**Hand-over: portable gas barbecue, after the visit to the camping and garden chain**

The chain wants a gas barbecue with a lid, on its own folding, wheeled stand. Its buyers drive to a pitch or a park, pull the barbecue over grass and paths, cook standing up for about four people, and take it home the same day. They fry eggs and onions as well as meat, and want a strong and a gentle heat side by side.

- **Volume and price:** 20,000 a year, at no more than 70 euros ex works.
- **Set up, lid shut:** within 950 x 620 x 1,050 mm (length, depth, height), with the food 650 to 850 mm above the ground.
- **Folded, for a car boot:** within 1,100 x 620 x 450 mm.
- **Mass:** 20 kg at most without the cylinder, since one person lifts it.
- **Cooking surface:** at least 800 cm².
- **Heat:** at least 4 kW in all, lit without matches.
- **Gas:** butane or propane at 28 to 37 mbar, through the customer's own hose of 8 mm bore. Hose, regulator and cylinder aren't supplied.
- **Loads:** 5 kg of food, and 5 kg on a side shelf. It must not tip on a 10 degree slope.
- **Handling:** set up and folded by one person without tools. The lid's grip stays below 70 °C after half an hour on full.
- **Fat:** at least 100 ml caught, and emptied without lifting the barbecue.
- **Approval:** type test to EN 498. It will be left out in the rain.

We are a mid-sized maker of metal household goods, with machining, moulding, press, tube, welding, enamelling and coating shops. Outside we use foundries, forges, extruders, glass and wire firms, rubber and foam moulders, spring makers, and stockists of fasteners and gas fittings.

---

**What the day out asks of it**

The finished barbecue weighs 17.2 kg, or 169 N. With 50 N of food and 50 N on the shelf, the stand carries 269 N. The other hard cases are a hand leaning on the open lid, the lift into a car, and half an hour on full heat with the lid shut.

**Fire, food and fat**

1. **Two burners under one solid plate.** One large burner would give a single heat, so there are two, 166 mm apart, each with its own valve. A grate would drop the eggs and let fat into the flames. The plate measures 385 x 330 mm over its rim, and its floor is about 335 x 280 mm, or 930 cm². It is 1.9 mm DC01, drawn and enamelled.

2. **Fat goes past the flames in a tube.** The plate's floor falls 1.2 degrees to a spout, which enters a 31.75 mm drain tube. A drawn stainless cup below holds about 115 ml. It is tipped over a 3 mm sill and drawn out at the left. A key on the left ledge lets the plate seat only with its spout over the tube.

3. **Jets of 0.77 mm.** On butane at 30 mbar, 0.466 mm² x 49 m/s x 0.85 x 125 MJ/m³ gives 2.4 kW a burner. The discharge factor of 0.85 is assumed.

4. **Burners from plain stainless tube.** A cast burner or a pinched venturi needs more tooling, which I avoid for the price aim. Each burner is a 15.875 mm tube with a flattened tail, pierced air windows and 71 ports of 2 mm, 223 mm² in all. The tail is screwed down and the mouth slides on the valve's nose. Heated by 430 K, the 371 mm between them grows 371 x 17e-6 x 430 = 2.7 mm, and there is 5 mm of room.

**Keeping heat from hands and controls**

5. **A folded, spot-welded firebox.** A box drawn in one piece would need a 108 mm deep draw over some 420 x 400 mm. The price aim favours a bent trough of 0.91 mm and two end walls of 1.21 mm. Lid and panel are bent from 0.76 mm sheet. All take heat-resisting black.

6. **A shield and an air gap before the controls.** A 0.61 mm sheet stands 25 mm behind the front wall at the top and 50 mm at the floor. Floor slots feed the gap with air.

7. **A phenolic lid handle on insulators.** A steel handle would carry the lid's heat into the grip. The bow is bakelite, in a heat-resistant grade, on 3 mm gasket card, an aramid-fibre board. I estimate 165 to 190 °C at its feet and about 60 °C at the grip, both to be measured.

8. **The open lid rests on pins.** It opens to 100 degrees, so its own weight holds it. A 50 N push on the grip, 416 mm from the pivot, puts 50 x 416 / (2 x 45) = 231 N on each stop pin; the 0.76 mm lid end round it must still be checked for bending. With the grip then about 1.18 m above the ground, that push also tips the empty barbecue: 50 x 1.18 = 59 Nm, against 169 x 0.208 = 35 Nm. Even a stand of the full 620 mm depth would hold only 169 x 0.31 = 52 Nm, so a mark on the lid's top, stencilled in white heat-resisting paint in front of the thermometer, warns against leaning on it. The tipping stays open: the buyer must say whether a mark suffices or ground pegs are needed.

**A stand that locks under its own load**

9. **Crossed legs, not four separate ones.** Single legs would fold shorter, but each needs its own lock. Here the foot legs hinge under the left end, and the wheel legs carry rollers in slotted tracks. Weight spreads the legs and presses the rollers against the slots' ends. One gate drops behind the rear roller and keeps it there when the barbecue is lifted. Its grip lies under the shelf rail, so the lifting hand releases it.

10. **Square tubes that sleeve.** Tubes of 19.05, 22.225 and 25.4 mm with 1.2 mm walls slide into each other with 0.8 mm of play. If the foot legs took all 269 N, the outer tube's button hole nearer the crossing would see 269 x 275 / 2 = 37 Nm, or about 72 MPa. S235 yields at 235.

11. **Foot legs that shorten by 60 mm for towing.** At full length the folded foot bar would reach 42 mm beyond the wheels. Shortened, it lies between them, inside the tyres' outline.

12. **A spring opens the legs, and a keeper holds them folded.** The spring's rate is 1.8 N/mm. Folded, it is stretched 111 mm and pulls 200 N, or 5.7 Nm about the crossing. What the legs need to pass dead centre is still to be calculated.

13. **Bent tube for tow handle and shelf.** Both are 19.05 x 1.2 mm with one bend radius, 55 mm. With 50 N at the shelf's outer edge on one arm, 50 x 252 / 283 = 45 MPa. Lifting by both puts only 169 / 4 = 42 N on an arm.

**Gas line**

14. **Bought valves on a steel manifold.** Valves with built-in piezo igniters save us developing the part that matters most to safety. The nozzle has 9.5 mm barbs for the 8 mm hose. A brazed flange leads the hose's pull into the panel's end cap, so the valve seals don't carry it.

**How each family is made at 20,000 a year**

- Sheet parts: blanked, pierced and bent in dies. This asks for one gauge a part, holes clear of bends, and 13 mm laps where electrodes must reach.
- Plate, cup and panel caps: drawn, with sloping or rounded walls.
- Legs, bars and spacers: sawn from stock tube, and drilled where needed.
- Tow handle and shelf rail: CNC-bent, with straights for the clamp.
- Axle and nozzle: turned. Rollers and manifold plug: cold-headed.
- Knobs, bezels and hubs: injection-moulded with draft. Soft caps: moulded without it, since they stretch off the core. Lid handle: compression-moulded. Tyres: foamed onto their hubs.
- Bought: valves, jets, electrodes, thermometer, toggle latch, snap buttons and fasteners. The tracks may reach 125 to 175 °C by estimate, so hinge and gate nuts are all-metal.

**Order of assembly**

1. Weld the firebox with its walls, brackets, shield, drain tube and cup holder, then coat it.
2. Fit the electrodes. Slide the burners in from the front, tails first, and screw them down. Rivet on the latch.
3. Screw on the base frame with its tracks, backing plates and gate.
4. Braze the manifold, clamp on the valves and test for leaks. Fit it to the panel with bezels and knobs, and screw the panel to the firebox.
5. Join the legs at the crossing, hinge them, and clip in the rollers. Add spring, keeper, axle and wheels.
6. Screw on tow handle and shelf. Put in plate and cup.
7. Stencil the mark on the coated lid, complete the lid and hang it on its two shoulder screws.

**Check against the brief**

- Set-up size: met, 863 x 548 x 913 mm (limit 950 x 620 x 1,050). Food height: met, about 750 mm (650 to 850).
- Folded size: met, about 970 x 548 x 385 mm with the foot legs shortened (limit 1,100 x 620 x 450). The legs stick out beyond the box, so it is longer folded than standing.
- Mass: met, 17.2 kg of 20.
- Cooking surface: met, 930 cm² against 800.
- Heat: to be tested. At 28 mbar I calculate 4.7 kW on butane but only about 4.1 kW on propane, a thin margin that rests on the assumed discharge factor. If it falls short, the jets need a larger bore.
- Lighting: a 4 mm spark gap at each burner. To be tested.
- Gas connection: met, by the nozzle's 9.5 mm barbs in hose of 8 mm bore.
- Loads: to be tested. Rail and legs are lightly stressed, but the foot legs' centres stand 43 mm inboard of the 1.9 mm tracks that hold their hinge bolts. Spreading under 269 N, the legs load each bolt with about 140 N, which makes 140 x 43 = 6,000 Nmm. The bare sheet round the nuts could take a set of about 0.3 degrees from that, so a backing plate of 3.42 mm, 27.5 mm wide, is welded there to each track and to the base frame. Even if it took the whole moment as twist, it would see 6,000 / (0.31 x 27.5 x 3.42²) = 60 MPa of shear, and the softest DC01 yields at about 80. The two plates weigh 60 g.
- Slope: to be tested. With the mass centre as high as the plate's rim, 762 x tan 10° = 134 mm, against 208 mm to the end of the foot bar. Whether the 74 mm between covers the open lid and off-centre loads must be worked out.
- Handling: no tools are needed. Whether one person manages it easily, and pulls it over grass, is to be tested.
- Grip below 70 °C: to be tested.
- Fat: met, about 115 ml against 100, and the cup draws out with the barbecue standing.
- EN 498 and rain: to be tested.
- Price: not costed; a costing against the 70 euros must precede release. Folded sheet, plain tube burners, shared tube sizes and bought valves serve it.

Trade-offs, with what they leave open:

- The valve's nose sits 10 mm inside the burner to absorb tolerances, so the jet ends 13.5 mm inside, just before the first air window.
- The air windows have no shutter. If either gas burns badly in the type test, their size must change.
- The plate's wire handles get hot in use, so the instructions must say to lift the plate only when it is cold. The buyer has yet to agree.
- The ordinary powder near the firebox will dull. If it lets in rust, base frame and tracks need the heat-resisting black.
- The folded trolley doesn't park upright.

design.py (build123d, millimetres) builds the pieces and their assembly, and ends with product, the parts list, where each made piece names the folder of its shop programs. Its other words: bodies: what moves as one, the first standing still; joins: how the copies of a body hold; joints: a tree, each at 0 in the pose drawn; after: joints that move first; holds_by: the pair that keeps a setting, or hand, or load; loose: taken away before the rest moves; lifted: off the floor for this move; stops: copies that meet at the end of a range; loops: pins that close a linkage; springs: their two ends; cables: drawn only; order: each copy with the way it comes from, and how far; show: about six seconds of the product at work; comes_out: pulls right out; slack: loose by nature, but captive; along: threaded on before the wire is fixed; carries: the load of its use; yearly: how many are made in a year; spec: the ratings, loads, sizes and flows of such a product; turn: leaves its place by turning; aside: pushed off its place meanwhile. Part 1 of 3:

FILE: design.py
"""Portable two-burner gas barbecue on a folding scissor trolley."""
from math import asin, atan2, cos, degrees, dist, pi, radians, sin, tan

from build123d import *


def polar(length, angle, start=(0, 0)):
    return (start[0] + length * cos(radians(angle)), start[1] + length * sin(radians(angle)))


SIDES = (-1, 1)
# Sheet gauges and tube walls
SKIN_T, TROUGH_T, WALL_T, PLATE_T, CUP_T, TUBE_WALL = 0.76, 0.91, 1.21, 1.9, 0.61, 1.2
LEVER_T, SEAT_T = 2.28, 3.42
LAND = 0.5  # flat between a bend and the outline
LAP = 13  # spot-weld flanges
LATCH_HOLE, SHOULDER_HOLE, M4_CLEAR, M5_CLEAR, M6_CLEAR, M8_CLEAR = 3.2, 8.2, 4.5, 5.5, 6.6, 8.4
WELD_NUTS = {4: (0.7, 7, 3.5), 5: (0.8, 9, 4.2), 6: (1, 10, 5)}  # DIN 928 pitch, square and height
SHOULDER_SCREWS = {5: (0.8, 7, 11, 2.7, 7), 6: (1, 8, 13, 3.1, 9)}  # DIN 923 pitch, shoulder, head, its height, and thread length

# Firebox and base frame; heights are above the firebox's underside
FLOOR = 654  # above the ground
HALF_W, FRONT, REAR, BOX_H, BOX_LEAN = 210, -203, 196, 108, 13.5
RIM_FRONT = FRONT + BOX_H * tan(radians(BOX_LEAN))
LEDGE, SILL = 27, 20  # top and bottom flanges of the end walls
BASE_H, NOTCH_Y, NOTCH_W, NOTCH_H = 52, 151, 66, 31
BASE_SCREWS = [(x * 198, y * 80) for x in SIDES for y in SIDES]
BASE_OPENING = (376, 340)
SHIELD_Y, SHIELD_HALF = -151, 165  # the heat shield between fire and controls
RIB_W, RIB_L, RIB_Z = 21, 100, 53.5  # the channels behind the rail flanges

# Cooking plate, drain and grease cup
PLATE_W, PLATE_D, PLATE_Y, PLATE_RIM, PLATE_DEEP, PLATE_FALL = 385, 330, 15, 17, 18, 1.2
DRAIN_X, DRAIN_D, SPOUT_D, SPOUT_DEEP, DRAIN_TUBE_D, DRAIN_TUBE_L = -146, 14, 18, 5, 31.75, 88
KEY_Y, KEY_W, KEY_H, SIGHT_W, RIM_NOTCH = -70, 20, 9, 36, 12
BOW_X, BOW_SPAN, BOW_D, BOW_R, BOW_PLAY = 186, 90, 5, 12, 2
CUP_L, CUP_W, CUP_RIM, CUP_DEEP, CUP_TAB, CUP_X, CUP_LIP, HOLDER_H, HOLDER_X = 116, 84, 10, 22, 18, -160, 3, 29, -175
CUP_Z, CUP_TILT = CUP_DEEP + SKIN_T - HOLDER_H, 2.2

# Lid
LID_Z = BOX_H + SKIN_T
LID_FRONT, LID_REAR, LID_H, LID_LEAN, LID_RISE = -163, 200, 69, 20, 4
LID_R_FRONT, LID_R_REAR, LID_HEEL_R = 5, 13, 16
LID_BROW = (LID_FRONT + LID_H * tan(radians(LID_LEAN)), LID_Z + LID_H)
LID_BACK = (LID_REAR, LID_BROW[1] + (LID_REAR - LID_BROW[0]) * tan(radians(LID_RISE)))
PIVOT_Y, PIVOT_Z = 181, BOX_H + 23
EAR_R, EAR_DOWN, LID_OPEN, STOP_ARM, STOP_D, STOP_L = 10, 55, 100, 45, 8, 5  # hinge bracket and stop pin
HORN_BACK, HINGE_NOTCH, LID_SHOULDER = 15, 15, 2
GRIP_SPAN, GRIP_OUT, GRIP_R, GRIP_H, GRIP_T, GRIP_UP, GRIP_SPLAY = 142, 85, 48, 30, 13, 37, 5
INSULATOR_T = 3  # under each foot of the handle
STIFFENER_H, STIFFENER_D = 54, 14
DIAL_D, DIAL_H, DIAL_Y = 54, 7, -22
LATCH_Y, LATCH_Z, LEVER_OPEN, BAIL_OPEN = -130, 101, 130, 160
LATCH_PIVOT, BAIL_BACK, BAIL_UP, BAIL_REACH, BAIL_D, LATCH_HOLES = 6.2, 5, 4.6, 17, 2, (-8, -22)
CATCH_HOLES = [(BAIL_REACH + 17, y * 6) for y in SIDES]
CATCH_SET = 2  # the catch is set in slots until the bail pulls

# Control panel, knobs and gas train
PANEL_R, PANEL_Y, PANEL_NOSE_R, PANEL_DROP = 80, -196, 6, 83
PANEL_Z = LID_Z - PANEL_R
PANEL_LOW = LID_Z - PANEL_DROP
CAP_DEEP, CAP_R = 18, 3.5
PANEL_SCREWS = [(x, -156) for x in (-150, 0, 150)]
FIXING_X, FIXING_Y, FIXING_W = 172, -216, 26  # the screws and brackets under the panel
KNOB_X, KNOB_TILT, KNOB_D, KNOB_LIFT, BEZEL_D, BEZEL_H = 83, 49, 56, 7, 72, 8
KNOB_H, KNOB_BAR = 32, 17
KNOB_WALL, BEZEL_WALL, RING_UP = 2.2, 2.2, 6
VALVE_SCREWS, SPINDLE_D, SPINDLE_FLAT, SPINDLE_OUT, PUSH, FULL, LOW = 15, 6, 4.6, 22, 3, 90, 170
INLET_DEEP, INLET_DROP, OUTLET_DEEP, STEM_L, SPIGOT_L, CLAMP_PITCH = 25, 20, 38, 14, 10, 12
VALVE_YZ = polar(PANEL_R - SKIN_T, 180 - KNOB_TILT, (PANEL_Y, PANEL_Z))
PIPE_Y, PIPE_Z = polar(INLET_DROP, 270 - KNOB_TILT, polar(INLET_DEEP, -KNOB_TILT, VALVE_YZ))
STEM_Y, BURNER_Z = polar(OUTLET_DEEP, -KNOB_TILT, VALVE_YZ)
MOUTH_Y = STEM_Y + STEM_L
PIPE_D, PIPE_START, PIPE_L, PIPE_HOLE, FEED_D = 15.875, SKIN_T - HALF_W, 320, 6, 4
INLET_SLOT = (Plane.YZ.location * Pos(*polar(12, -KNOB_TILT, (PIPE_Y, PIPE_Z))) * Rot(0, 0, -KNOB_TILT), 24, 18)
INLET_SCREWS, PLUG_HEAD, PLUG_SPIGOT = (17, 31), 2, 6
NOZZLE_SPIGOT, NOZZLE_COLLAR, NOZZLE_TAIL, NOZZLE_BORE = 8, 3, 21, 5.5
BRAZE_GAP = 0.15  # on the diameter
SPIGOT_D = PIPE_D - 2 * TUBE_WALL - BRAZE_GAP
BARB_D, BARB_ROOT, BARB_PITCH, BARBS = 9.5, 8, 5, 3  # for hose of 8 bore
DUST_CAP_D, DUST_CAP_L, DUST_CAP_END, CAP_FIT = 15, 12, 2.5, 0.975  # soft caps are moulded under size
BURNER_D, BURNER_WALL, BURNER_L, BURNER_FLAT, TAIL_HOLE = 15.875, 0.6, 381, 22, 10
GROWTH = 5  # room at the valve for the hot burner to lengthen
WINDOW_D, WINDOWS = 9.5, [(19, 90), (30, 0)]  # cross holes (along, turn) for the primary air
PORT_D, PORT_FIRST, PORT_PITCH, PORTS, PORT_SPREAD, CROSSOVER = 2, 89, 7.5, 33, 40, 8
# Two rows of ports (along, turn), and between them the ports that carry the flame across
PORT_PLACES = [(PORT_FIRST + k * PORT_PITCH, row * PORT_SPREAD) for row in (-1, 0, 1) for k in range(0, PORTS, 1 if row else CROSSOVER)]
TAIL_Y = MOUTH_Y + BURNER_L - TAIL_HOLE
SPARK_GAP, SPARK_UP, SPARK_BACK, SPARK_BEND, SPARK_SCREW = 4, 31, 40, 6, 12

# Tow handle and side shelf
RAIL_D, RAIL_Y, RAIL_R = 19.05, 160, 55
FLANGE_W, FLANGE_PITCH, FLANGE_T = 22, 44, 3.04
TOW_Z, TOW_OUT, TOW_UP, TOW_ANGLE = 61, 139, 190, 82
SHELF_Z, SHELF_OUT, SHELF_LIP = 46, 252, 12
SLOT_FIRST, SLOT_PITCH, SLOTS, SLOT_Y, SLOT_ANGLE = 45, 24, 8, 116, -40

# Stand; the legs' lengths run from their crossing
SMALL, MEDIUM, LARGE = 19.05, 22.225, 25.4  # square tubes that sleeve into each other
FOOT_ANGLE, FOOT_UP, FOOT_DOWN, FOOT_STEP, FOOT_Y = 49.5, 304, 490, 205, 132
WHEEL_ANGLE, WHEEL_UP, WHEEL_STEP = 54, 280, 172
SLEEVED, BUTTON_IN, BUTTON_D, SPACING, RETRACT = 100, 22, 6, 2, 60  # the foot legs retract for towing
BAR_D, BAR_L, FOOT_CAP_D, FOOT_CAP_L, FOOT_CAP_END = 31.75, 416, 35, 20, 3  # folded for towing, the bar lies between the wheels
BRACE_W, AXLE_TUBE_D = 31.75, 25.4
WHEEL_D, WHEEL_W, WHEEL_Y, RIM_D, SPOKES, SPOKE_W, SPOKE_HALF, LUGS = 140, 38, 236, 86, 6, 7.5, 16, 44
AXLE_D, BOSS_OUT, RIM_KEY, ROD_D, ROLLER_D, WHEEL_PLAY = 11.112, 8, 2.5, 7.938, 9.525, 0.4
CROSS = (10, FOOT_CAP_D / 2 + FOOT_DOWN * sin(radians(FOOT_ANGLE)))
WHEEL_DOWN = (CROSS[1] - WHEEL_D / 2) / sin(radians(WHEEL_ANGLE))
LEG_Y = FOOT_Y + MEDIUM / 2 + SPACING + LARGE / 2
AXLE_THREAD, AXLE_PITCH, AXLE_THREAD_L, RELIEF_D, RELIEF_W = 8, 1.25, 13, 6.2, 2
AXLE_SHOULDER = WHEEL_Y + BOSS_OUT + WHEEL_PLAY
AXLE_END = AXLE_SHOULDER + AXLE_THREAD_L
ROD_HALF, ROD_TAP, ROD_DRILL = LEG_Y + LARGE / 2 + 0.2, 12, 15
HINGE, SLIDER = polar(FOOT_UP, 180 - FOOT_ANGLE, CROSS), polar(WHEEL_UP, WHEEL_ANGLE, CROSS)
NESTED = degrees(asin(((AXLE_TUBE_D + SMALL) / 2 + 0.5) / WHEEL_DOWN))  # between the legs when folded
FOLD = 180 - FOOT_ANGLE - WHEEL_ANGLE - NESTED
PARKED = polar(WHEEL_UP, 180 - NESTED, (HINGE[0] + FOOT_UP, HINGE[1]))
TRACK_Y, TRACK_X, TRACK_H, TRACK_SLOT, BUSH_D, BUSH_PLAY = 175, (-200, 190), 46, 10, 12.7, 0.7
BACKING_W, BACKING_H, BACKING_SIDE = 27.5, 43.5, 15  # its right edge, from the hinge, clears the folded legs' roller spacers
ROLLER_L, ROLLER_HEAD_D, ROLLER_HEAD_H, ROLLER_SPACER = 40, 13, 1.6, 5.5
ROLLER_Y = LEG_Y - MEDIUM / 2
GROOVE_D, GROOVE_W, GROOVE_AT = 8, 1.05, TRACK_Y + PLATE_T + 0.4 - ROLLER_Y  # for a DIN 6799 clip outside the track
GATE_L, GATE_SLOPE, GATE_R, GATE_LIFT, GATE_SHOULDER, GATE_WASHER = 60, 21, 9, 10, 8, 1.6
GATE_ARM, GATE_GRIP, GATE_TOP = (-16, -6), (125, 186), 16  # from the pivot: the arm's edges, the grip's ends and its top
GATE_BELLY = -22  # the arm's lower edge where it meets its stop
GATE_SLOT, GATE_LEAD = 5, (5, 8)  # the arm's slot in the base frame, and its lead-in (across, up)
GATE_PLAY = GATE_SHOULDER - PLATE_T - 2 * GATE_WASHER - LEVER_T
GATE_PIVOT = polar(GATE_L, 180 - GATE_SLOPE, SLIDER)
GATE_STOP = GATE_PIVOT[1] - FLOOR + GATE_ARM[1] / cos(radians(GATE_LIFT)) + (HALF_W - GATE_PIVOT[0]) * tan(radians(GATE_LIFT))
SPRING_D, SPRING_WIRE, SPRING_COILS, SPRING_FREE, HOOK_IN = 14, 2.2, 80, 205, 1.1
LUG_H, LUG_R, LUG_EYE, LUG_TOE = 15, 6.5, 5, 11  # the toe and its weld stay clear of the hinge hole
# The spring's eyes on the rear legs: along the leg, y, and out from its centre line
WHEEL_EYE, FOOT_EYE = (-35, LEG_Y + 7, LARGE / 2 + LUG_H), (FOOT_UP - 20, FOOT_Y + MEDIUM / 2 + LEVER_T / 2, 20)
KEEPER_PIVOT, KEEPER_R, KEEPER_L, KEEPER_SWING, KEEPER_ROUND = (196, -191), 14, 80, 90, 270
KEEPER_SHOULDER, DISC_H = 3, 1.05  # the shoulder sets the disc spring 0.33 down, to 400 N
KEEPER_SEAT = -BASE_H - SEAT_T
KEEPER_Z = KEEPER_SEAT - LEVER_T
FOOT_BUTTON, WHEEL_BUTTON = SLEEVED - FOOT_STEP - BUTTON_IN, WHEEL_STEP - SLEEVED + BUTTON_IN
# Each leg: square, from, to, cross holes (x, diameter), button holes (x, diameter, face)
LEGS = {
    "Upper foot leg": (MEDIUM, -FOOT_STEP, FOOT_UP + 13, [(0, 8.5), (FOOT_UP, BUSH_D + 0.3)], [(FOOT_BUTTON - 0.25 + x, BUTTON_D + 0.5, 1) for x in (0, RETRACT)]),
    "Lower foot leg": (SMALL, 12 - FOOT_DOWN, SLEEVED - FOOT_STEP, [], [(FOOT_BUTTON, BUTTON_D + 0.3, 1)]),
    "Lower wheel leg": (LARGE, -WHEEL_DOWN - 16, WHEEL_STEP, [(0, 8.5), (-WHEEL_DOWN, 11.5)], [(WHEEL_BUTTON + 0.25, BUTTON_D + 0.5, -1)]),
    "Upper wheel leg": (MEDIUM, WHEEL_STEP - SLEEVED, WHEEL_UP + 10, [(WHEEL_UP, 9.9)], [(WHEEL_BUTTON, BUTTON_D + 0.3, -1)]),
}
BRACE_HALF, AXLE_TUBE_HALF = FOOT_Y - MEDIUM / 2, LEG_Y - LARGE / 2
# Sawn round tubes: diameter, wall, length
TUBES = {
    "Foot bar": (BAR_D, TUBE_WALL, BAR_L),
    "Axle tube": (AXLE_TUBE_D, TUBE_WALL, 2 * AXLE_TUBE_HALF),
    "Wheel spacer": (15.875, 2, WHEEL_Y - WHEEL_W / 2 - LEG_Y - LARGE / 2 - WHEEL_PLAY),
    "Hinge spacer": (BUSH_D, 2, TRACK_Y - SEAT_T - BRACE_HALF + BUSH_PLAY),  # runs through the leg, which turns on it
    "Roller spacer": (15.875, 3, ROLLER_SPACER),
    "Drain tube": (DRAIN_TUBE_D, TUBE_WALL, DRAIN_TUBE_L),  # leads the fat past the flames
    "Manifold": (PIPE_D, TUBE_WALL, PIPE_L),
}

UP, DOWN = (Align.CENTER, Align.CENTER, Align.MIN), (Align.CENTER, Align.CENTER, Align.MAX)
ALONG_X, ALONG_Y = Rot(0, 90, 0), Rot(-90, 0, 0)


def front_wall(z):
    """The outside of the firebox's front wall at height z; its normal points out."""
    lean = radians(BOX_LEAN)
    return Plane((0, FRONT + z * tan(lean), z), (1, 0, 0), (0, -cos(lean), sin(lean))).location


def valve_place(side):
    return Pos(side * KNOB_X, *VALVE_YZ) * Rot(90 - KNOB_TILT, 0, 0)


def electrode_place(side):
    """On the back of the heat shield, so that the wire ends SPARK_GAP above the first port."""
    x, z = polar(BURNER_D / 2 + SPARK_GAP + SPARK_BEND, 90 - PORT_SPREAD, (side * KNOB_X, BURNER_Z))
    return Pos(x, SHIELD_Y, z) * Rot(0, PORT_SPREAD - 90, 0) * ALONG_Y


def lid_top(y):
    return LID_BROW[1] + (y - LID_BROW[0]) * tan(radians(LID_RISE))


GRIP_PLACE = Pos(0, *polar(GRIP_UP, 90 - LID_LEAN, (LID_FRONT, LID_Z))) * Rot(90 - LID_LEAN, 0, 0)
DIAL_PLACE = Pos(0, DIAL_Y, lid_top(DIAL_Y)) * Rot(LID_RISE, 0, 0)
LATCH_PLACE = Plane((HALF_W, LATCH_Y, LATCH_Z), (0, 0, 1), (1, 0, 0)).location
STEM_PLACE = Pos(0, 0, -OUTLET_DEEP) * Rot(KNOB_TILT - 180, 0, 0)  # level, toward the burner
SADDLE_PLACE = Pos(0, -INLET_DROP, -INLET_DEEP) * ALONG_Y  # on the manifold's axis, toward the valve
PIEZO_PLACE = Pos(0, 15, -8) * Rot(180, 0, 0)
TERMINAL_PLACE = PIEZO_PLACE * Pos(0, 0, 4) * ALONG_X
INLET_HOLES = [polar(along, 90 - KNOB_TILT, (PIPE_Y, PIPE_Z)) for along in INLET_SCREWS]


# ---------------------------------------------------------------- shared features
def bent_section(points, t, radius=None):
    """The section of a bent strip: one face runs through the points, and the metal lies to its left."""
    with BuildSketch() as section:
        with BuildLine():
            FilletPolyline(*points, radius=radius or 2 * t)
            offset(amount=t, side=Side.LEFT)
        make_face()
    return section.sketch


def flange(a, b, height, t, margins=(0, 0)):
    """A flange that rises from a plate on z = 0; its outside stands on a-b, with the plate to the left."""
    way = (Vector(b) - Vector(a)).normalized()
    with BuildPart() as part:
        with BuildSketch(Plane(Vector(a) + way * margins[0], way.cross(Vector(0, 0, 1)), -way)):
            for skin, mode in ((0, Mode.ADD), (t, Mode.SUBTRACT)):
                with BuildLine():
                    Polyline((-skin, 2 * t), (-skin, height), (-2 * t - LAND, height), (-2 * t - LAND, skin), (-2 * t, skin))
                    CenterArc((-2 * t, 2 * t), 2 * t - skin, -90, 90)
                make_face(mode=mode)
        extrude(amount=sum(margins) - dist(a, b))
    return part.part


def inset(corners, depths):
    """The anticlockwise polygon with each side moved in by its depth."""
    lines = []
    for a, b, depth in zip(corners, corners[1:] + corners[:1], depths):
        nx, ny = (a[1] - b[1]) / dist(a, b), (b[0] - a[0]) / dist(a, b)
        lines.append((nx, ny, nx * a[0] + ny * a[1] + depth))
    return [((c * e - b * f) / (a * e - b * d), (a * f - c * d) / (a * e - b * d))
            for (a, b, c), (d, e, f) in zip(lines[-1:] + lines[:-1], lines)]


def handed(plate, plane, side):
    """A flanged plate stood on the plane (side -1), or its mirror image (side 1)."""
    with BuildPart() as part:
        with Locations(plane.location):
            add(plate)
        if side > 0:
            mirror(about=plane, mode=Mode.REPLACE)
    return part.part


def dish(length, width, rim, deep, corner, radius, t, slope, skin, floor=None):
    """What lies above a drawn pan's inside (skin 0) or outside (skin t). The rim's underside is z = 0."""
    grow = skin * tan(radians(45 - slope / 2))
    with BuildPart() as solid:
        with BuildSketch(Plane.XY.offset(t - skin)):
            RectangleRounded(length - 2 * (rim - grow), width - 2 * (rim - grow), corner + grow)
        extrude(amount=-deep, taper=slope)
        foot = solid.faces().sort_by(Axis.Z)[0].edges()
        if floor:
            add(floor, mode=Mode.INTERSECT)
            foot = [edge for edge in solid.edges() if edge.geom_type not in (GeomType.LINE, GeomType.CIRCLE)]
        fillet(foot, radius + skin)
        with Locations((0, 0, t - skin)):
            Box(length + 60, width + 60, 30, align=UP)
        mouth = solid.faces().filter_by(Plane.XY).sort_by(Axis.Z)[-2].inner_wires()[0]
        fillet(mouth.edges(), radius + t - skin)
    return solid.part


def tube(d, wall, length):
    with BuildPart() as part:
        Cylinder(d / 2, length, align=UP)
        Cylinder(d / 2 - wall, length, align=UP, mode=Mode.SUBTRACT)
    return part.part


def box_tube(w, h, start, end):
    """Rectangular tube along x."""
    with BuildPart() as part:
        with BuildSketch(Plane.YZ.offset(start)):
            RectangleRounded(w, h, 2)
            RectangleRounded(w - 2 * TUBE_WALL, h - 2 * TUBE_WALL, 2 - TUBE_WALL, mode=Mode.SUBTRACT)
        extrude(amount=end - start)
    return part.part


def shut_tube(d, wall, length, flat):
    """Tube along z whose far end is pressed flat across y."""
    wide, round_to = pi * (d - wall) / 2 + wall, length - flat - 1.2 * d

    with BuildPart() as part:
        for skin, mode in ((0, Mode.ADD), (wall, Mode.SUBTRACT)):
            with BuildSketch(Plane.XY.offset(round_to)):
                with BuildLine():
                    for start in range(-45, 315, 90):
                        CenterArc((0, 0), d / 2 - skin, start, 90)
                make_face()
            with BuildSketch(Plane.XY.offset(length - flat)):
                Rectangle(wide - 2 * skin, 2 * wall - 1.9 * skin)
            loft(ruled=True, mode=mode)
        add(tube(d, wall, round_to))
        with Locations((0, 0, length)):
            Box(wide, 2 * wall, flat, align=DOWN)
    return part.part


# ---------------------------------------------------------------- firebox
def burner_hole():  # passes the flat tail, and keeps the round tube in line with its valve
    with BuildSketch() as hole:
        Polygon((14.5, 0), (0, 11), (-14.5, 0), (0, -11), align=None)
        fillet(hole.vertices(), 1.2)
    return hole.sketch

def make_firebox():
    front_ledge, rear_ledge = PLATE_Y - PLATE_D / 2 + 10, PLATE_Y + PLATE_D / 2 - 10
    with BuildPart() as box:
        with BuildSketch(Plane.YZ):
            add(bent_section([(front_ledge, BOX_H), (RIM_FRONT, BOX_H), (FRONT, 0), (REAR, 0), (REAR, BOX_H), (rear_ledge, BOX_H)], TROUGH_T))
        extrude(amount=HALF_W, both=True)
        with Locations(*[(s * HALF_W, 0, BOX_H) for s in SIDES]):  # room for the end walls' ledges
            Box(2 * LEDGE + 1, 3 * REAR, 5, mode=Mode.SUBTRACT)
        with BuildSketch():  # air slots, drain and screw holes
            with Locations(*[(s * KNOB_X, 0) for s in SIDES]), GridLocations(1, 30, 1, 9):
                SlotOverall(44, 8)
            with Locations((0, SHIELD_Y - 12)), GridLocations(58, 1, 5, 1):
                SlotOverall(50, 8)
            with Locations((DRAIN_X, PLATE_Y)):
                Circle(DRAIN_TUBE_D / 2 + 0.125)
            with Locations(*BASE_SCREWS):
                Circle(M6_CLEAR / 2)
        extrude(amount=TROUGH_T, mode=Mode.SUBTRACT)
        with BuildSketch(Plane.XY.offset(BOX_H)):  # flue slots behind the plate, sight and lighting holes before it
            with Locations((0, REAR - 9)), GridLocations(58, 1, 6, 1):
                SlotOverall(50, 6)
            with Locations(*[(s * KNOB_X, front_ledge) for s in SIDES]):
                RectangleRounded(SIGHT_W, 20, 3)
            with Locations(*PANEL_SCREWS):
                Circle(M4_CLEAR / 2)
        extrude(amount=-TROUGH_T, mode=Mode.SUBTRACT)
        with BuildSketch(Plane.XZ.offset(-REAR)):  # rear vents
            with Locations((0, BOX_H - 24)), GridLocations(58, 16, 6, 2):
                SlotOverall(50, 8)
        extrude(amount=TROUGH_T, mode=Mode.SUBTRACT)
        with BuildSketch(Plane(front_wall(BURNER_Z))), Locations(*[(s * KNOB_X, 0) for s in SIDES]):
            add(burner_hole())
        with BuildSketch(*[Plane(Pos(at.X, 0, 0) * front_wall(at.Z)) for at in (electrode_place(s).position for s in SIDES)]):
            Circle(4)  # for the electrodes
        extrude(amount=-TROUGH_T, mode=Mode.SUBTRACT)
    return box.part

def make_heat_shield():  # air from the floor rises between it and the front wall
    with BuildPart() as shield:
        with BuildSketch(Plane.YZ):
            add(bent_section([(SHIELD_Y - CUP_T, BOX_H - TROUGH_T - 0.8), (SHIELD_Y - CUP_T, TROUGH_T), (SHIELD_Y + LAP, TROUGH_T)], CUP_T))
        extrude(amount=SHIELD_HALF, both=True)
        with BuildSketch(*[Plane(Pos(s * KNOB_X, SHIELD_Y, BURNER_Z) * ALONG_Y) for s in SIDES]):
            add(burner_hole())
        with BuildSketch(*[Plane(electrode_place(s)) for s in SIDES]):
            Circle(3)
            with Locations((SPARK_SCREW, 0)):
                Circle(M4_CLEAR / 2)
        extrude(amount=-CUP_T, mode=Mode.SUBTRACT)
    return shield.part


def make_panel_bracket():
    foot = PANEL_LOW + SKIN_T
    corner = (front_wall(foot).position.Y, foot)
    with BuildPart() as bracket:
        with BuildSketch(Plane.YZ):
            add(bent_section([(FIXING_Y - 8, foot), corner, polar(18, 90 - BOX_LEAN, corner)], WALL_T))
        extrude(amount=FIXING_W / 2, both=True)
        with Locations((0, FIXING_Y, foot)):
            Hole(M4_CLEAR / 2)
    return bracket.part


def flange_screws(z):
    return [(y * RAIL_Y, z + up * FLANGE_PITCH / 2) for y in SIDES for up in SIDES]


def make_firebox_end(side):
    corners = inset([(FRONT, 0), (REAR, 0), (REAR, BOX_H), (RIM_FRONT, BOX_H)], [TROUGH_T, TROUGH_T, 0, TROUGH_T])
    step = 2 * WALL_T + LAND
    with BuildPart() as end:
        with BuildSketch():
            outline = inset(corners, [step] * 4)
            Polygon(*outline, align=None)
            with Locations(outline[2]):  # the ledge ends before the hinge bracket
                Rectangle(26, step, align=(Align.MAX, Align.MIN))
            with Locations(*flange_screws(SHELF_Z if side > 0 else TOW_Z)):
                Circle(M6_CLEAR / 2, mode=Mode.SUBTRACT)
            if side > 0:
                with Locations(*[(LATCH_Y, LATCH_Z + z) for z in LATCH_HOLES]):
                    Circle(LATCH_HOLE / 2, mode=Mode.SUBTRACT)
        extrude(amount=WALL_T)
        for k, (height, margin) in enumerate(((SILL, 16), (LAP, 5), (LEDGE, 31), (LAP, 5))):
            add(flange(corners[k], corners[(k + 1) % 4], height, WALL_T, (margin, 5)))
        with Locations(*[Pos(y, TROUGH_T, HALF_W - x) * ALONG_Y for x, y in BASE_SCREWS if x > 0]):
            Cylinder(M5_CLEAR / 2, 4, mode=Mode.SUBTRACT)
        if side < 0:  # this key lets the plate seat only with its drain over the tube
            with Locations(Pos(KEY_Y, BOX_H - WALL_T, LEDGE) * ALONG_Y):
                Box(KEY_W + 4, 2 * step, WALL_T, align=UP, mode=Mode.SUBTRACT)
                add(flange((-KEY_W / 2, 0), (KEY_W / 2, 0), KEY_H + WALL_T, WALL_T))
    return handed(end.part, Plane.YZ, side)


def channel(length, width, deep, t, holes):
    """A channel along x that stands on its back, with holes for M6 in it."""
    with BuildPart() as part:
        with BuildSketch(Plane.YZ):
            add(bent_section([(-width / 2, deep), (-width / 2, 0), (width / 2, 0), (width / 2, deep)], t))
        extrude(amount=length / 2, both=True)
        with Locations(*[(x, 0) for x in holes]):
            Hole(M6_CLEAR / 2)
    return part.part


def make_wall_stiffener():  # spreads a rail's moment over the wall's height; end for end it suits either rail
    return channel(RIB_L, RIB_W, LAP, WALL_T, [TOW_Z - RIB_Z + s * FLANGE_PITCH / 2 for s in SIDES])


def make_hinge_bracket():  # the open lid's stop pin lies in the seat of its horn
    front, top = STOP_D / 4, STOP_ARM + STOP_D + 1
    with BuildPart() as bracket:
        with BuildSketch() as blank:
            Polygon((-EAR_R, -EAR_DOWN), (EAR_R, -EAR_DOWN), (EAR_R, 0), (HORN_BACK, top), (front, top), (front, STOP_ARM - STOP_D), (-EAR_R, EAR_R), align=None)
            fillet(blank.vertices(), 3)
            with Locations((0, STOP_ARM)):
                Circle(STOP_D / 2, mode=Mode.SUBTRACT)
            Circle(2.6, mode=Mode.SUBTRACT)
        extrude(amount=PLATE_T)
    return bracket.part


def make_burner_bracket():
    reach = REAR - TROUGH_T - TAIL_Y
    with BuildPart() as bracket:
        with BuildSketch(Plane.YZ):
            add(bent_section([(reach, -20), (reach, 0), (-10, 0)], WALL_T))
        extrude(amount=KNOB_X + 15, both=True)
        with Locations(*[(s * KNOB_X, 0) for s in SIDES]):
            Hole(M4_CLEAR / 2)
    return bracket.part


def make_burner():
    with BuildPart() as burner:
        add(shut_tube(BURNER_D, BURNER_WALL, BURNER_L, BURNER_FLAT))
        with Locations(*[Pos(0, 0, along) * Rot(0, 0, turn) * ALONG_Y for along, turn in WINDOWS]):
            Cylinder(WINDOW_D / 2, 2 * BURNER_D, mode=Mode.SUBTRACT)
        with Locations(*[Pos(0, 0, along) * Rot(0, 0, turn) * Rot(90, 0, 0) * Pos(0, 0, BURNER_D / 2) for along, turn in PORT_PLACES]):
            Cylinder(PORT_D / 2, 4, mode=Mode.SUBTRACT)
        with Locations(Pos(0, 0, BURNER_L - TAIL_HOLE) * ALONG_Y):
            Cylinder(M4_CLEAR / 2, BURNER_D, mode=Mode.SUBTRACT)
    return burner.part


def plate_form(skin):
    """The floor is a shallow cone that falls to a drawn spout."""
    r, z = SPOUT_D / 2 + skin * tan(radians(22.5)), PLATE_T - skin - PLATE_DEEP
    lip = (r + SPOUT_DEEP, z)
    edge = polar(PLATE_W, PLATE_FALL, lip)
    with BuildPart() as floor:
        with BuildSketch(Plane.XZ) as section:
            Polygon((0, z - SPOUT_DEEP), (r, z - SPOUT_DEEP), lip, edge, (edge[0], 10), (0, 10), align=None)
            fillet(section.vertices().sort_by_distance((r, z - SPOUT_DEEP))[0], 2 + skin)
            fillet(section.vertices().sort_by_distance(lip)[0], 2 + PLATE_T - skin)
        revolve(axis=Axis.Z)
    return dish(PLATE_W, PLATE_D, PLATE_RIM, PLATE_DEEP + SPOUT_DEEP + 1, 30, 4, PLATE_T, 25, skin, Pos(DRAIN_X, 0) * floor.part)


def make_cooking_plate():  # of DC01 in its enamelling quality
    with BuildPart() as plate:
        with BuildSketch():
            RectangleRounded(PLATE_W, PLATE_D, 30)
            with Locations(*[(s * KNOB_X, -PLATE_D / 2) for s in SIDES]):  # to see and light the burners
                RectangleRounded(SIGHT_W, 2 * RIM_NOTCH, 3, mode=Mode.SUBTRACT)
            with Locations((-PLATE_W / 2, KEY_Y - PLATE_Y)):  # for the left wall's key
                RectangleRounded(2 * RIM_NOTCH, KEY_W + 4, 2, mode=Mode.SUBTRACT)
        extrude(amount=2 * PLATE_DEEP, both=True)
        add(plate_form(PLATE_T), mode=Mode.INTERSECT)
        add(plate_form(0), mode=Mode.SUBTRACT)
        with Locations((DRAIN_X, 0)):
            Hole(DRAIN_D / 2)
    return plate.part


def bow_path():
    """The top runs BOW_PLAY under the shut lid."""
    ends = [PLATE_Y + s * BOW_SPAN / 2 for s in SIDES]
    front, rear = [(0, y, lid_top(y) - SKIN_T - BOW_PLAY - BOW_D / 2) for y in ends]
    return [(0, ends[0], BOX_H + PLATE_T), front, rear, (0, ends[1], BOX_H + PLATE_T)]


def make_plate_handle():  # lifts the plate out, and keeps it in its seat under the latched lid
    with BuildPart() as handle:
        with BuildLine():
            FilletPolyline(*bow_path(), radius=BOW_R)
        with BuildSketch(Plane(bow_path()[0])):
            Circle(BOW_D / 2)
        sweep()
    return handle.part


def cup_form(skin):
    return dish(CUP_L, CUP_W, CUP_RIM, CUP_DEEP, 18, 3, CUP_T, 10, skin)


def make_grease_cup():
    with BuildPart() as cup:
        with BuildSketch(), Locations((-CUP_TAB / 2, 0)):  # the rim runs on as a grip
            RectangleRounded(CUP_L + CUP_TAB, CUP_W, 20)
        extrude(amount=2 * CUP_DEEP, both=True)
        add(cup_form(CUP_T), mode=Mode.INTERSECT)
        add(cup_form(0), mode=Mode.SUBTRACT)
    return cup.part


def make_cup_holder():
    half, stop = CUP_W / 2 + 1 + SKIN_T, CUP_X + CUP_L / 2 + 0.15 + SKIN_T - HOLDER_X
    top = HOLDER_H - SKIN_T
    with BuildPart() as holder:
        with BuildSketch(Plane.YZ):
            add(bent_section([(-half - LAP, top), (-half, top), (-half, 0), (half, 0), (half, top), (half + LAP, top)], SKIN_T,
                             [SKIN_T, 2 * SKIN_T, 2 * SKIN_T, SKIN_T]))
        extrude(amount=stop - 2 * SKIN_T - LAND)
        add(flange((stop, -15), (stop, 15), HOLDER_H - 1, SKIN_T))
    return holder.part


# ---------------------------------------------------------------- lid
def make_lid():  # the warning against leaning on it is stencilled on its top in white heat-resisting paint
    with BuildPart() as lid:
        with BuildSketch(Plane.YZ):
            add(bent_section([(LID_REAR, PIVOT_Z), LID_BACK, LID_BROW, polar(0.3, 90 - LID_LEAN, (LID_FRONT, LID_Z))], SKIN_T, [LID_R_REAR, LID_R_FRONT]))
        extrude(amount=HALF_W, both=True)
        with Locations(*[(s * HALF_W, LID_REAR, PIVOT_Z) for s in SIDES]):  # these notches clear the hinge brackets
            Box(2 * LAP + 6, 10, 2 * HINGE_NOTCH, mode=Mode.SUBTRACT)
        with Locations(GRIP_PLACE), GridLocations(GRIP_SPAN, 1, 2, 1):
            Cylinder(M5_CLEAR / 2, 4, mode=Mode.SUBTRACT)
        with Locations(DIAL_PLACE):
            Cylinder(M8_CLEAR / 2, 4, mode=Mode.SUBTRACT)
    return lid.part


def make_lid_end(side):
    corners = inset([(LID_FRONT, LID_Z), (LID_REAR, LID_Z), LID_BACK, LID_BROW], [0, SKIN_T, SKIN_T, SKIN_T])
    step = 2 * SKIN_T + LAND
    with BuildPart() as end:
        with BuildSketch() as plate:
            outline = inset(corners, [0, step, step, step])
            Polygon(*outline, align=None)
            for corner, radius in zip(outline[1:], (LID_HEEL_R, LID_R_REAR - SKIN_T - 1, LID_R_FRONT - SKIN_T - 1)):
                fillet(plate.vertices().sort_by_distance(corner)[0], radius)
            with Locations((PIVOT_Y, PIVOT_Z)):
                Circle(3.7, mode=Mode.SUBTRACT)
            if side > 0:
                with Locations(*[(LATCH_Y + y, LATCH_Z + z) for z, y in CATCH_HOLES]):
                    SlotCenterToCenter(CATCH_SET, LATCH_HOLE, rotation=90, mode=Mode.SUBTRACT)
        extrude(amount=SKIN_T)
        add(flange(corners[1], corners[2], LAP, SKIN_T, (PIVOT_Z - LID_Z + HINGE_NOTCH, LID_R_REAR + 4)))
        add(flange(corners[2], corners[3], LAP, SKIN_T, (LID_R_REAR + 4, LID_R_FRONT + 1)))
        add(flange(corners[3], corners[0], LAP, SKIN_T, (LID_R_FRONT + 1, 6)))
    return handed(end.part, Plane.YZ, side)


def make_lid_stiffener():  # carries the handle's moment to the lid's ends
    return channel(2 * (HALF_W - LAP - 2), STIFFENER_H, STIFFENER_D, WALL_T, [s * GRIP_SPAN / 2 for s in SIDES])


def grip_path():
    def x(z):
        return GRIP_SPAN / 2 - z * tan(radians(GRIP_SPLAY))

    return [(-x(-20), -20), (-x(GRIP_OUT), GRIP_OUT), (x(GRIP_OUT), GRIP_OUT), (x(-20), -20)]


def make_lid_handle():  # its bakelite is the mineral-filled, heat-resistant grade for 200 C
    with BuildPart() as handle:
        with BuildLine(Plane.XZ) as bow:
            FilletPolyline(*grip_path(), radius=GRIP_R)
        with BuildSketch(Plane(bow.line @ 0, (0, 1, 0), bow.line % 0)):
            for shift, mode in ((0.8, Mode.ADD), (-0.8, Mode.INTERSECT)):  # the halves meet in a faint ridge for draft
                with Locations((0, shift)):
                    SlotOverall(GRIP_H, GRIP_T + 1.6, mode=mode)
        sweep()
        split(bisect_by=Plane.XY)
        with BuildSketch(Plane.XY.offset(GRIP_OUT + GRIP_T / 2 - 1.2)):  # the oval in the grip
            Ellipse(25, 10)
        extrude(amount=2, mode=Mode.SUBTRACT)
        with GridLocations(GRIP_SPAN, 1, 2, 1):  # room of the moulded-in inserts
            Cylinder(3.5, 10, align=UP, mode=Mode.SUBTRACT)
    return handle.part


def make_handle_insulator():  # keeps the lid's heat from the handle; its card is aramid-fibre gasket board for 250 C
    with BuildPart() as insulator:
        with BuildSketch():
            SlotOverall(GRIP_H, GRIP_T, rotation=90)
            Circle(M5_CLEAR / 2, mode=Mode.SUBTRACT)
        extrude(amount=INSULATOR_T)
    return insulator.part


# ---------------------------------------------------------------- controls and gas train
def panel_line():
    """The panel's outside: a quarter round, a short flat, and the nose's corner."""
    top = (PANEL_Y, LID_Z)
    end = polar(PANEL_R, 174, (PANEL_Y, PANEL_Z))
    nose = (end[0] - (end[1] - PANEL_LOW) * tan(radians(6)), PANEL_LOW)
    return top, end, nose


def make_control_panel():
    top, end, nose = panel_line()
    back, half = FIXING_Y + 10, HALF_W - CAP_R - 1
    with BuildPart() as panel:
        with BuildSketch(Plane.YZ):
            with BuildLine():
                Line((PANEL_SCREWS[0][1] + 5, LID_Z), top)
                RadiusArc(top, end, -PANEL_R)
                FilletPolyline(end, nose, (back, PANEL_LOW), radius=PANEL_NOSE_R)
                offset(amount=SKIN_T, side=Side.LEFT)
            make_face()
        extrude(amount=half, both=True)
        with BuildSketch(Plane.XY.offset(LID_Z)):  # the top flange passes between the end caps
            with Locations(*[(s * HALF_W, PANEL_Y + 4) for s in SIDES]):
                Rectangle(2 * CAP_DEEP + 2, 40, align=(Align.CENTER, Align.MIN))
            with Locations(*PANEL_SCREWS):
                Circle(M4_CLEAR / 2)
        extrude(amount=-SKIN_T, mode=Mode.SUBTRACT)
        with BuildSketch(Plane.XY.offset(PANEL_LOW)):  # open below for air, and screwed to two brackets
            with Locations((0, back)):
                RectangleRounded(2 * FIXING_X - FIXING_W, 2 * (back - nose[0] - 16), 8)
            with Locations(*[(s * FIXING_X, FIXING_Y) for s in SIDES]):
                Circle(M4_CLEAR / 2)
        extrude(amount=SKIN_T, mode=Mode.SUBTRACT)
        with Locations(*map(valve_place, SIDES)):
            Cylinder(SPINDLE_D / 2 + 2, 6, mode=Mode.SUBTRACT)
            with GridLocations(2 * VALVE_SCREWS, 1, 2, 1):
                Cylinder(M4_CLEAR / 2, 6, mode=Mode.SUBTRACT)
    return panel.part


def cap_form(skin, deep=CAP_DEEP):
    """What the left end cap's inside (skin 0) or outside (skin SKIN_T) encloses; its outer face is x = 0."""
    top, end, nose = panel_line()
    low, high = [(FRONT + z * tan(radians(BOX_LEAN)) - SKIN_T / cos(radians(BOX_LEAN)), z) for z in (PANEL_LOW, LID_Z)]
    with BuildPart() as form:
        with BuildSketch(Plane.YZ.offset(SKIN_T - skin)):
            with BuildLine():
                RadiusArc(top, end, -PANEL_R)
                FilletPolyline(end, nose, low, high, top, radius=PANEL_NOSE_R)
            make_face()
            if skin:
                offset(amount=skin)
        extrude(amount=deep - SKIN_T + skin)
        fillet(form.faces().sort_by(Axis.X)[0].edges(), CAP_R - SKIN_T + skin)
    return form.part


def make_panel_cap(side):
    with BuildPart() as cap:
        add(cap_form(SKIN_T))
        add(cap_form(0), mode=Mode.SUBTRACT)
        if side < 0:
            with BuildSketch(Plane(INLET_SLOT[0])):
                SlotCenterToCenter(*INLET_SLOT[1:])
            with BuildSketch(Plane.YZ), Locations(*INLET_HOLES):
                Circle(M4_CLEAR / 2)
            extrude(amount=SKIN_T, mode=Mode.SUBTRACT)
    return cap.part if side < 0 else mirror(cap.part, Plane.YZ)


def panel_round(radius):
    """A cylinder about the panel's axis, in a valve's coordinates."""
    with BuildPart() as part:
        with Locations(Pos(0, 0, SKIN_T - PANEL_R) * ALONG_X):
            Cylinder(radius, 2 * BEZEL_D)
    return part.part


def make_bezel():
    r, floor = BEZEL_D / 2, SKIN_T + BEZEL_WALL
    with BuildPart() as bezel:
        with BuildSketch(Plane.XZ) as section:
            Polygon((SPINDLE_D / 2 + 5, SKIN_T), (r - 3, SKIN_T), (r - 2.4, -10), (r, -10), (r - 0.4, 2), (r - 3, BEZEL_H),
                    (KNOB_D / 2 + 1.6, BEZEL_H), (KNOB_D / 2 + 1.2, floor), (SPINDLE_D / 2 + 5, floor), align=None)
            fillet(section.vertices().group_by(Axis.Y)[-1], 1.2)
        revolve(axis=Axis.Z)
        add(panel_round(PANEL_R), mode=Mode.SUBTRACT)
        with GridLocations(2 * VALVE_SCREWS, 1, 2, 1):
            Hole(M4_CLEAR / 2)
        with Locations(*[Rot(0, 0, turn) * Pos(0, r - 4.5, BEZEL_H) for turn in (0, FULL, LOW)]):  # ticks for off, high and low, here and not on the panel
            Box(1.2, 8, 1, mode=Mode.SUBTRACT)
    return bezel.part


def knob_form(wall):
    """The knob's outside (wall 0) or its hollow."""
    r, top = KNOB_D / 2 - wall, KNOB_H - wall
    with BuildPart() as form:
        with BuildSketch(Plane.XY.offset(8)):  # the bar grip
            Rectangle(KNOB_BAR - 2 * wall, KNOB_D + 8)
        extrude(amount=KNOB_H, taper=4)
        with BuildSketch(Plane.XZ):
            Polygon((0, top), (0, 8), (r - 1.8, 8), (r - 3.5, top - 1.5), (r - 16, top), align=None)
        revolve(axis=Axis.Z, mode=Mode.INTERSECT)
        fillet(form.edges().filter_by(lambda edge: edge.center().Z > top - 3 and abs(edge.center().X) > 3), 1.2)
        with BuildSketch(Plane.XZ):  # the skirt, dished on each side of the grip
            Polygon((0, 0), (r, 0), (r - 2.5, 12 - wall / 2), (r - 5.5, 15 - wall), (r - 6.5, 15 - wall), (r - 12, 13 - wall), (0, 13 - wall), align=None)
        revolve(axis=Axis.Z)
    return form.part


def make_knob():
    seat, roof = SPINDLE_OUT - KNOB_LIFT, KNOB_H - KNOB_WALL
    with BuildPart() as knob:
        add(knob_form(0))
        add(knob_form(KNOB_WALL), mode=Mode.SUBTRACT)
        with Locations((0, 0, 3)):  # boss for the 6 mm D-spindle
            Cone(4.3, 4.55, roof - 2.5, align=UP)
        with BuildSketch(Plane.XY.offset(roof)):  # a rib ties it to the sides of the grip
            Rectangle(KNOB_BAR - 2 * KNOB_WALL, 1.6)
        extrude(amount=seat - roof - 1, taper=0.6)
        with BuildSketch(Plane.XY.offset(3)):
            add(spindle_section(-0.04))
        extrude(amount=seat - 3, mode=Mode.SUBTRACT)
        with Locations((0, 0, 3)):
            Cone(SPINDLE_D / 2 + 0.4, SPINDLE_D / 2 + 0.1, 4, align=UP, mode=Mode.SUBTRACT)
        with BuildSketch(Plane.XY.offset(3)):  # slit, so that the ring closes the boss on the spindle
            Rectangle(11, 1.3)
        extrude(amount=seat - 4, taper=0.6, mode=Mode.SUBTRACT)
        with Locations((0, -0.7, seat)):
            Cone(2.1, 1.9, roof - seat, align=UP, mode=Mode.SUBTRACT)
        with Locations((0, 18, KNOB_H)):  # pointer
            Cylinder(2, 2.6, mode=Mode.SUBTRACT)
    return knob.part

def make_manifold():
    with BuildPart() as pipe:
        add(make_tube("Manifold"))
        with Locations(*[Pos(0, 0, s * KNOB_X - PIPE_START) * Rot(0, 0, -KNOB_TILT) * ALONG_Y for s in SIDES]):
            Cylinder(PIPE_HOLE / 2, PIPE_D, align=UP, mode=Mode.SUBTRACT)
    return pipe.part


def make_manifold_plug():
    with BuildPart() as plug:
        Cylinder(PIPE_D / 2, PLUG_HEAD, align=DOWN)
        Cylinder(SPIGOT_D / 2, PLUG_SPIGOT, align=UP)
        chamfer([plug.edges().sort_by(Axis.Z)[k] for k in (0, -1)], 0.5)
    return plug.part


def make_inlet_flange():  # brazed on the manifold, it leads the hose's pull into the panel's cap
    with BuildPart() as plate:
        with BuildSketch():
            SlotCenterPoint((INLET_SCREWS[1] / 2, 0), (0, 0), FLANGE_W)
            Circle((PIPE_D + BRAZE_GAP) / 2, mode=Mode.SUBTRACT)
            with Locations(*[(x, 0) for x in INLET_SCREWS]):
                Circle(M4_CLEAR / 2, mode=Mode.SUBTRACT)
        extrude(amount=PLATE_T)
    return plate.part


def nozzle_profile():
    """(radius, z) from the tip to the collar; the collar's back is z = 0."""
    tip = NOZZLE_COLLAR + NOZZLE_TAIL
    points = [(BARB_ROOT / 2 - 0.3, tip)]
    for k in range(1, BARBS + 1):
        z = tip - k * BARB_PITCH
        points += [(BARB_D / 2, z + 2), (BARB_D / 2, z + 1.6), (BARB_ROOT / 2, z)]
    return points + [(BARB_ROOT / 2, NOZZLE_COLLAR), (PIPE_D / 2 - 0.2, NOZZLE_COLLAR), (PIPE_D / 2 - 0.2, 0)]

def make_nozzle():  # takes LPG hose of 8 mm bore
    with BuildPart() as nozzle:
        with BuildSketch(Plane.XZ):
            Polygon((NOZZLE_BORE / 2, NOZZLE_COLLAR + NOZZLE_TAIL), *nozzle_profile(), (SPIGOT_D / 2, 0), (SPIGOT_D / 2, 0.5 - NOZZLE_SPIGOT),
                    (SPIGOT_D / 2 - 0.5, -NOZZLE_SPIGOT), (NOZZLE_BORE / 2, -NOZZLE_SPIGOT), align=None)
        revolve(axis=Axis.Z)
    return nozzle.part


def push_cap(d, length, bore, end):
    """A soft cap, open at z = 0."""
    with BuildPart() as cap:
        Cylinder(d / 2, length, align=UP)
        fillet(cap.edges().sort_by(Axis.Z)[-1], 2)
        Cylinder(bore / 2, length - end, align=UP, mode=Mode.SUBTRACT)
    return cap.part


def make_nozzle_cap():
    return push_cap(DUST_CAP_D, DUST_CAP_L, BARB_D * CAP_FIT, DUST_CAP_END)


def make_valve_clamp():
    with BuildPart() as clamp:
        with BuildSketch():
            RectangleRounded(16, 2 * CLAMP_PITCH + 11, 4)
            with GridLocations(1, 2 * CLAMP_PITCH, 1, 2):
                Circle(M4_CLEAR / 2, mode=Mode.SUBTRACT)
        extrude(amount=PLATE_T)
    return clamp.part


# ---------------------------------------------------------------- tow handle and shelf
def tow_path():
    x, z = polar(TOW_UP, TOW_ANGLE, (TOW_OUT, 0))
    half = [(0, -RAIL_Y, 0), (TOW_OUT, -RAIL_Y, 0), (x, -RAIL_Y, z)]
    return half + [(x, -y, z) for x, y, z in reversed(half)]


def shelf_path():
    return [(0, -RAIL_Y, 0), (SHELF_OUT, -RAIL_Y, 0), (SHELF_OUT, RAIL_Y, 0), (0, RAIL_Y, 0)]


def make_rail(points):
    with BuildPart() as rail:
        with BuildLine():
            FilletPolyline(*points, radius=RAIL_R)
        with BuildSketch(Plane(points[0], z_dir=(1, 0, 0))):
            Circle(RAIL_D / 2)
            Circle(RAIL_D / 2 - TUBE_WALL, mode=Mode.SUBTRACT)
        sweep()
    return rail.part


def make_rail_flange():
    with BuildPart() as plate:
        with BuildSketch():
            SlotCenterToCenter(FLANGE_PITCH, FLANGE_W)
            with GridLocations(FLANGE_PITCH / 2, 1, 3, 1):  # the middle hole vents the tube
                Circle(M6_CLEAR / 2, mode=Mode.SUBTRACT)
        extrude(amount=FLANGE_T)
    return plate.part


def make_shelf_pan():
    start = 2 + 2 * TROUGH_T + LAND
    with BuildPart() as pan:
        with BuildSketch() as plan:
            with Locations((start, 0)):
                Rectangle(SHELF_OUT + 2 - start, 2 * RAIL_Y + 4, align=(Align.MIN, Align.CENTER))
            fillet(plan.vertices().group_by(Axis.X)[-1], RAIL_R + 2)
            with Locations(*[(SLOT_FIRST + k * SLOT_PITCH, SLOT_Y) for k in range(SLOTS)]):
                SlotOverall(26, 8, rotation=SLOT_ANGLE, mode=Mode.SUBTRACT)
        extrude(amount=TROUGH_T)
        add(flange((2, RAIL_Y), (2, -RAIL_Y), SHELF_LIP, TROUGH_T, (FLANGE_W / 2 + 2,) * 2))
    return pan.part


# ---------------------------------------------------------------- base frame and stand
def make_base_frame():
    corners = [(-HALF_W, FRONT), (HALF_W, FRONT), (HALF_W, REAR), (-HALF_W, REAR)]
    step = 2 * WALL_T + LAND
    with BuildPart() as tray:
        with BuildSketch():
            Polygon(*inset(corners, [step] * 4), align=None)
            RectangleRounded(*BASE_OPENING, 15, mode=Mode.SUBTRACT)
            with Locations(*BASE_SCREWS):
                Circle(M5_CLEAR / 2, mode=Mode.SUBTRACT)
        extrude(amount=WALL_T)
        for k in range(4):
            add(flange(corners[k], corners[(k + 1) % 4], BASE_H, WALL_T, (step, step)))
        with BuildSketch(Plane.XY.offset(step)):  # the walls run on to the corners
            with Locations((0, FRONT + WALL_T / 2), (0, REAR - WALL_T / 2)):
                Rectangle(2 * HALF_W, WALL_T)
            with Locations(*[(s * (HALF_W - WALL_T / 2), (FRONT + REAR) / 2) for s in SIDES]):
                Rectangle(WALL_T, REAR - FRONT - 2 * WALL_T - 0.6)
        extrude(amount=BASE_H - step)
    with BuildPart() as base:
        add(mirror(tray.part, Plane.XY))
        with Locations(*[(HALF_W, s * NOTCH_Y, -BASE_H) for s in SIDES]):  # the folded legs lie in these notches
            Box(10, NOTCH_W, NOTCH_H, align=UP, mode=Mode.SUBTRACT)
        with BuildSketch(Plane.YZ.offset(HALF_W)):  # the gate's arm is led into this slot, and stops at the top
            outer, mouth, (across, up) = NOTCH_Y + NOTCH_W / 2, NOTCH_H - BASE_H, GATE_LEAD
            inner = outer - GATE_SLOT
            Polygon((outer, mouth), (outer, GATE_STOP), (inner, GATE_STOP), (inner, mouth + up), (inner - across, mouth), align=None)
        extrude(amount=-WALL_T, mode=Mode.SUBTRACT)
        with Locations((-HALF_W, PLATE_Y, SKIN_T + CUP_LIP - HOLDER_H)):  # the grease cup is lifted over this sill
            Box(12, CUP_W + 4, HOLDER_H, align=UP, mode=Mode.SUBTRACT)
        with BuildSketch(Plane.YZ.offset(HALF_W)):  # the hook that bears the leg keeper's tip
            y, z = KEEPER_PIVOT[1] + KEEPER_L, KEEPER_Z - 0.5
            Polygon((y, -BASE_H), (y, z), (y - 6, z), (y - 6, z - 5), (y + 7, z - 5), (y + 7, -BASE_H), align=None)
        extrude(amount=-WALL_T)
    return base.part


def make_track(side):
    low, high, step = FLOOR - WALL_T - TRACK_H, FLOOR - WALL_T, 2 * PLATE_T + LAND
    corners = [(TRACK_X[0], low), (TRACK_X[1], low), (TRACK_X[1], high), (TRACK_X[0], high)]
    with BuildPart() as track:
        with BuildSketch() as web:
            Polygon(*inset(corners, [0, 0, step, 0]), align=None)
            fillet(web.vertices(), 3)
            SlotCenterPoint([(a + b) / 2 for a, b in zip(SLIDER, PARKED)], SLIDER, TRACK_SLOT, mode=Mode.SUBTRACT)
            with Locations(HINGE):
                Circle(M8_CLEAR / 2, mode=Mode.SUBTRACT)
            if side > 0:
                with Locations(GATE_PIVOT):
                    Circle(SHOULDER_HOLE / 2, mode=Mode.SUBTRACT)
        extrude(amount=PLATE_T)
        add(flange(corners[2], corners[3], 17, PLATE_T, (6, 6)))
    return handed(Pos(0, -FLOOR) * track.part, Plane.XZ, side)


def make_backing_plate():  # spreads the hinge bolt's moment over the track and up to the base frame
    with BuildPart() as plate:
        with BuildSketch():
            with Locations((BACKING_SIDE, FLOOR - WALL_T - HINGE[1])):
                Rectangle(BACKING_W, BACKING_H, align=(Align.MAX, Align.MAX))
            Circle(M8_CLEAR / 2, mode=Mode.SUBTRACT)
        extrude(amount=SEAT_T)
    return plate.part


def make_gate():  # its nose drops behind the rear roller; the hand that lifts the shelf rail squeezes its grip up
    reach, roof = GATE_L - ROLLER_D / 2 - 0.5, FLOOR - WALL_T - PLATE_T - GATE_PIVOT[1]
    (low, high), (near, far), wall = GATE_ARM, GATE_GRIP, HALF_W - GATE_PIVOT[0]
    tip, root = polar(reach, -GATE_SLOPE - 5), polar(reach, degrees(asin(low / reach)))
    top, under = GATE_TOP - 2 * LEVER_T - LAND, GATE_TOP - 14
    with BuildPart() as gate:
        with BuildSketch() as blank:
            with BuildLine():
                Polyline(root, (GATE_L + 4, low), (wall - 14, GATE_BELLY), (wall + 14, GATE_BELLY), (near + 8, under),
                         (far + 3, under), (far + 3, top), (near - 8, top), (wall + 7, high), (wall - 7, high),
                         (0, GATE_R), (-12, roof), (-20, roof), (-20, 0), (-4, -GATE_R), tip)  # the tail rests under the track's flange
                RadiusArc(tip, root, -reach)
            make_face()
            fillet(blank.vertices(), 1.4)
            Circle(SHOULDER_HOLE / 2, mode=Mode.SUBTRACT)
        extrude(amount=LEVER_T)
        add(flange((far, GATE_TOP), (near, GATE_TOP), 16, LEVER_T))
    return gate.part


def make_spring_lug():
    with BuildPart() as lug:
        with BuildSketch():
            Circle(LUG_R)
            Polygon((LUG_R, 0), polar(LUG_R, 165), (-LUG_TOE, -LUG_H), (LUG_R, -LUG_H), align=None)
            Circle(LUG_EYE / 2, mode=Mode.SUBTRACT)
        extrude(amount=LEVER_T / 2, both=True)
    return lug.part


def make_stand_spring():  # pulls the legs open past their dead centre
    r = (SPRING_D - SPRING_WIRE) / 2
    with BuildPart() as spring:
        with BuildSketch(Plane.XY.offset(r)), Locations((r, 0)):
            Circle(SPRING_WIRE / 2)
        revolve(axis=Axis((0, 0, r), (0, 1, 0)), revolution_arc=255)
        split(bisect_by=Plane.XY)  # the fitted length runs between the middles of the hooks' wire
        mirror(about=Plane.XY.offset(SPRING_L / 2))
        with Locations((0, 0, 1.6 * r)):
            add(tube(SPRING_D, SPRING_WIRE, SPRING_L - 3.2 * r))
    return spring.part


def make_keeper_seat():  # welded under the base frame's corner
    with BuildPart() as seat:
        with BuildSketch():
            RectangleRounded(2 * (HALF_W - KEEPER_PIVOT[0]), 2 * (KEEPER_PIVOT[1] - FRONT), 2)
            Circle(M6_CLEAR / 2, mode=Mode.SUBTRACT)
        extrude(amount=SEAT_T)
    return seat.part
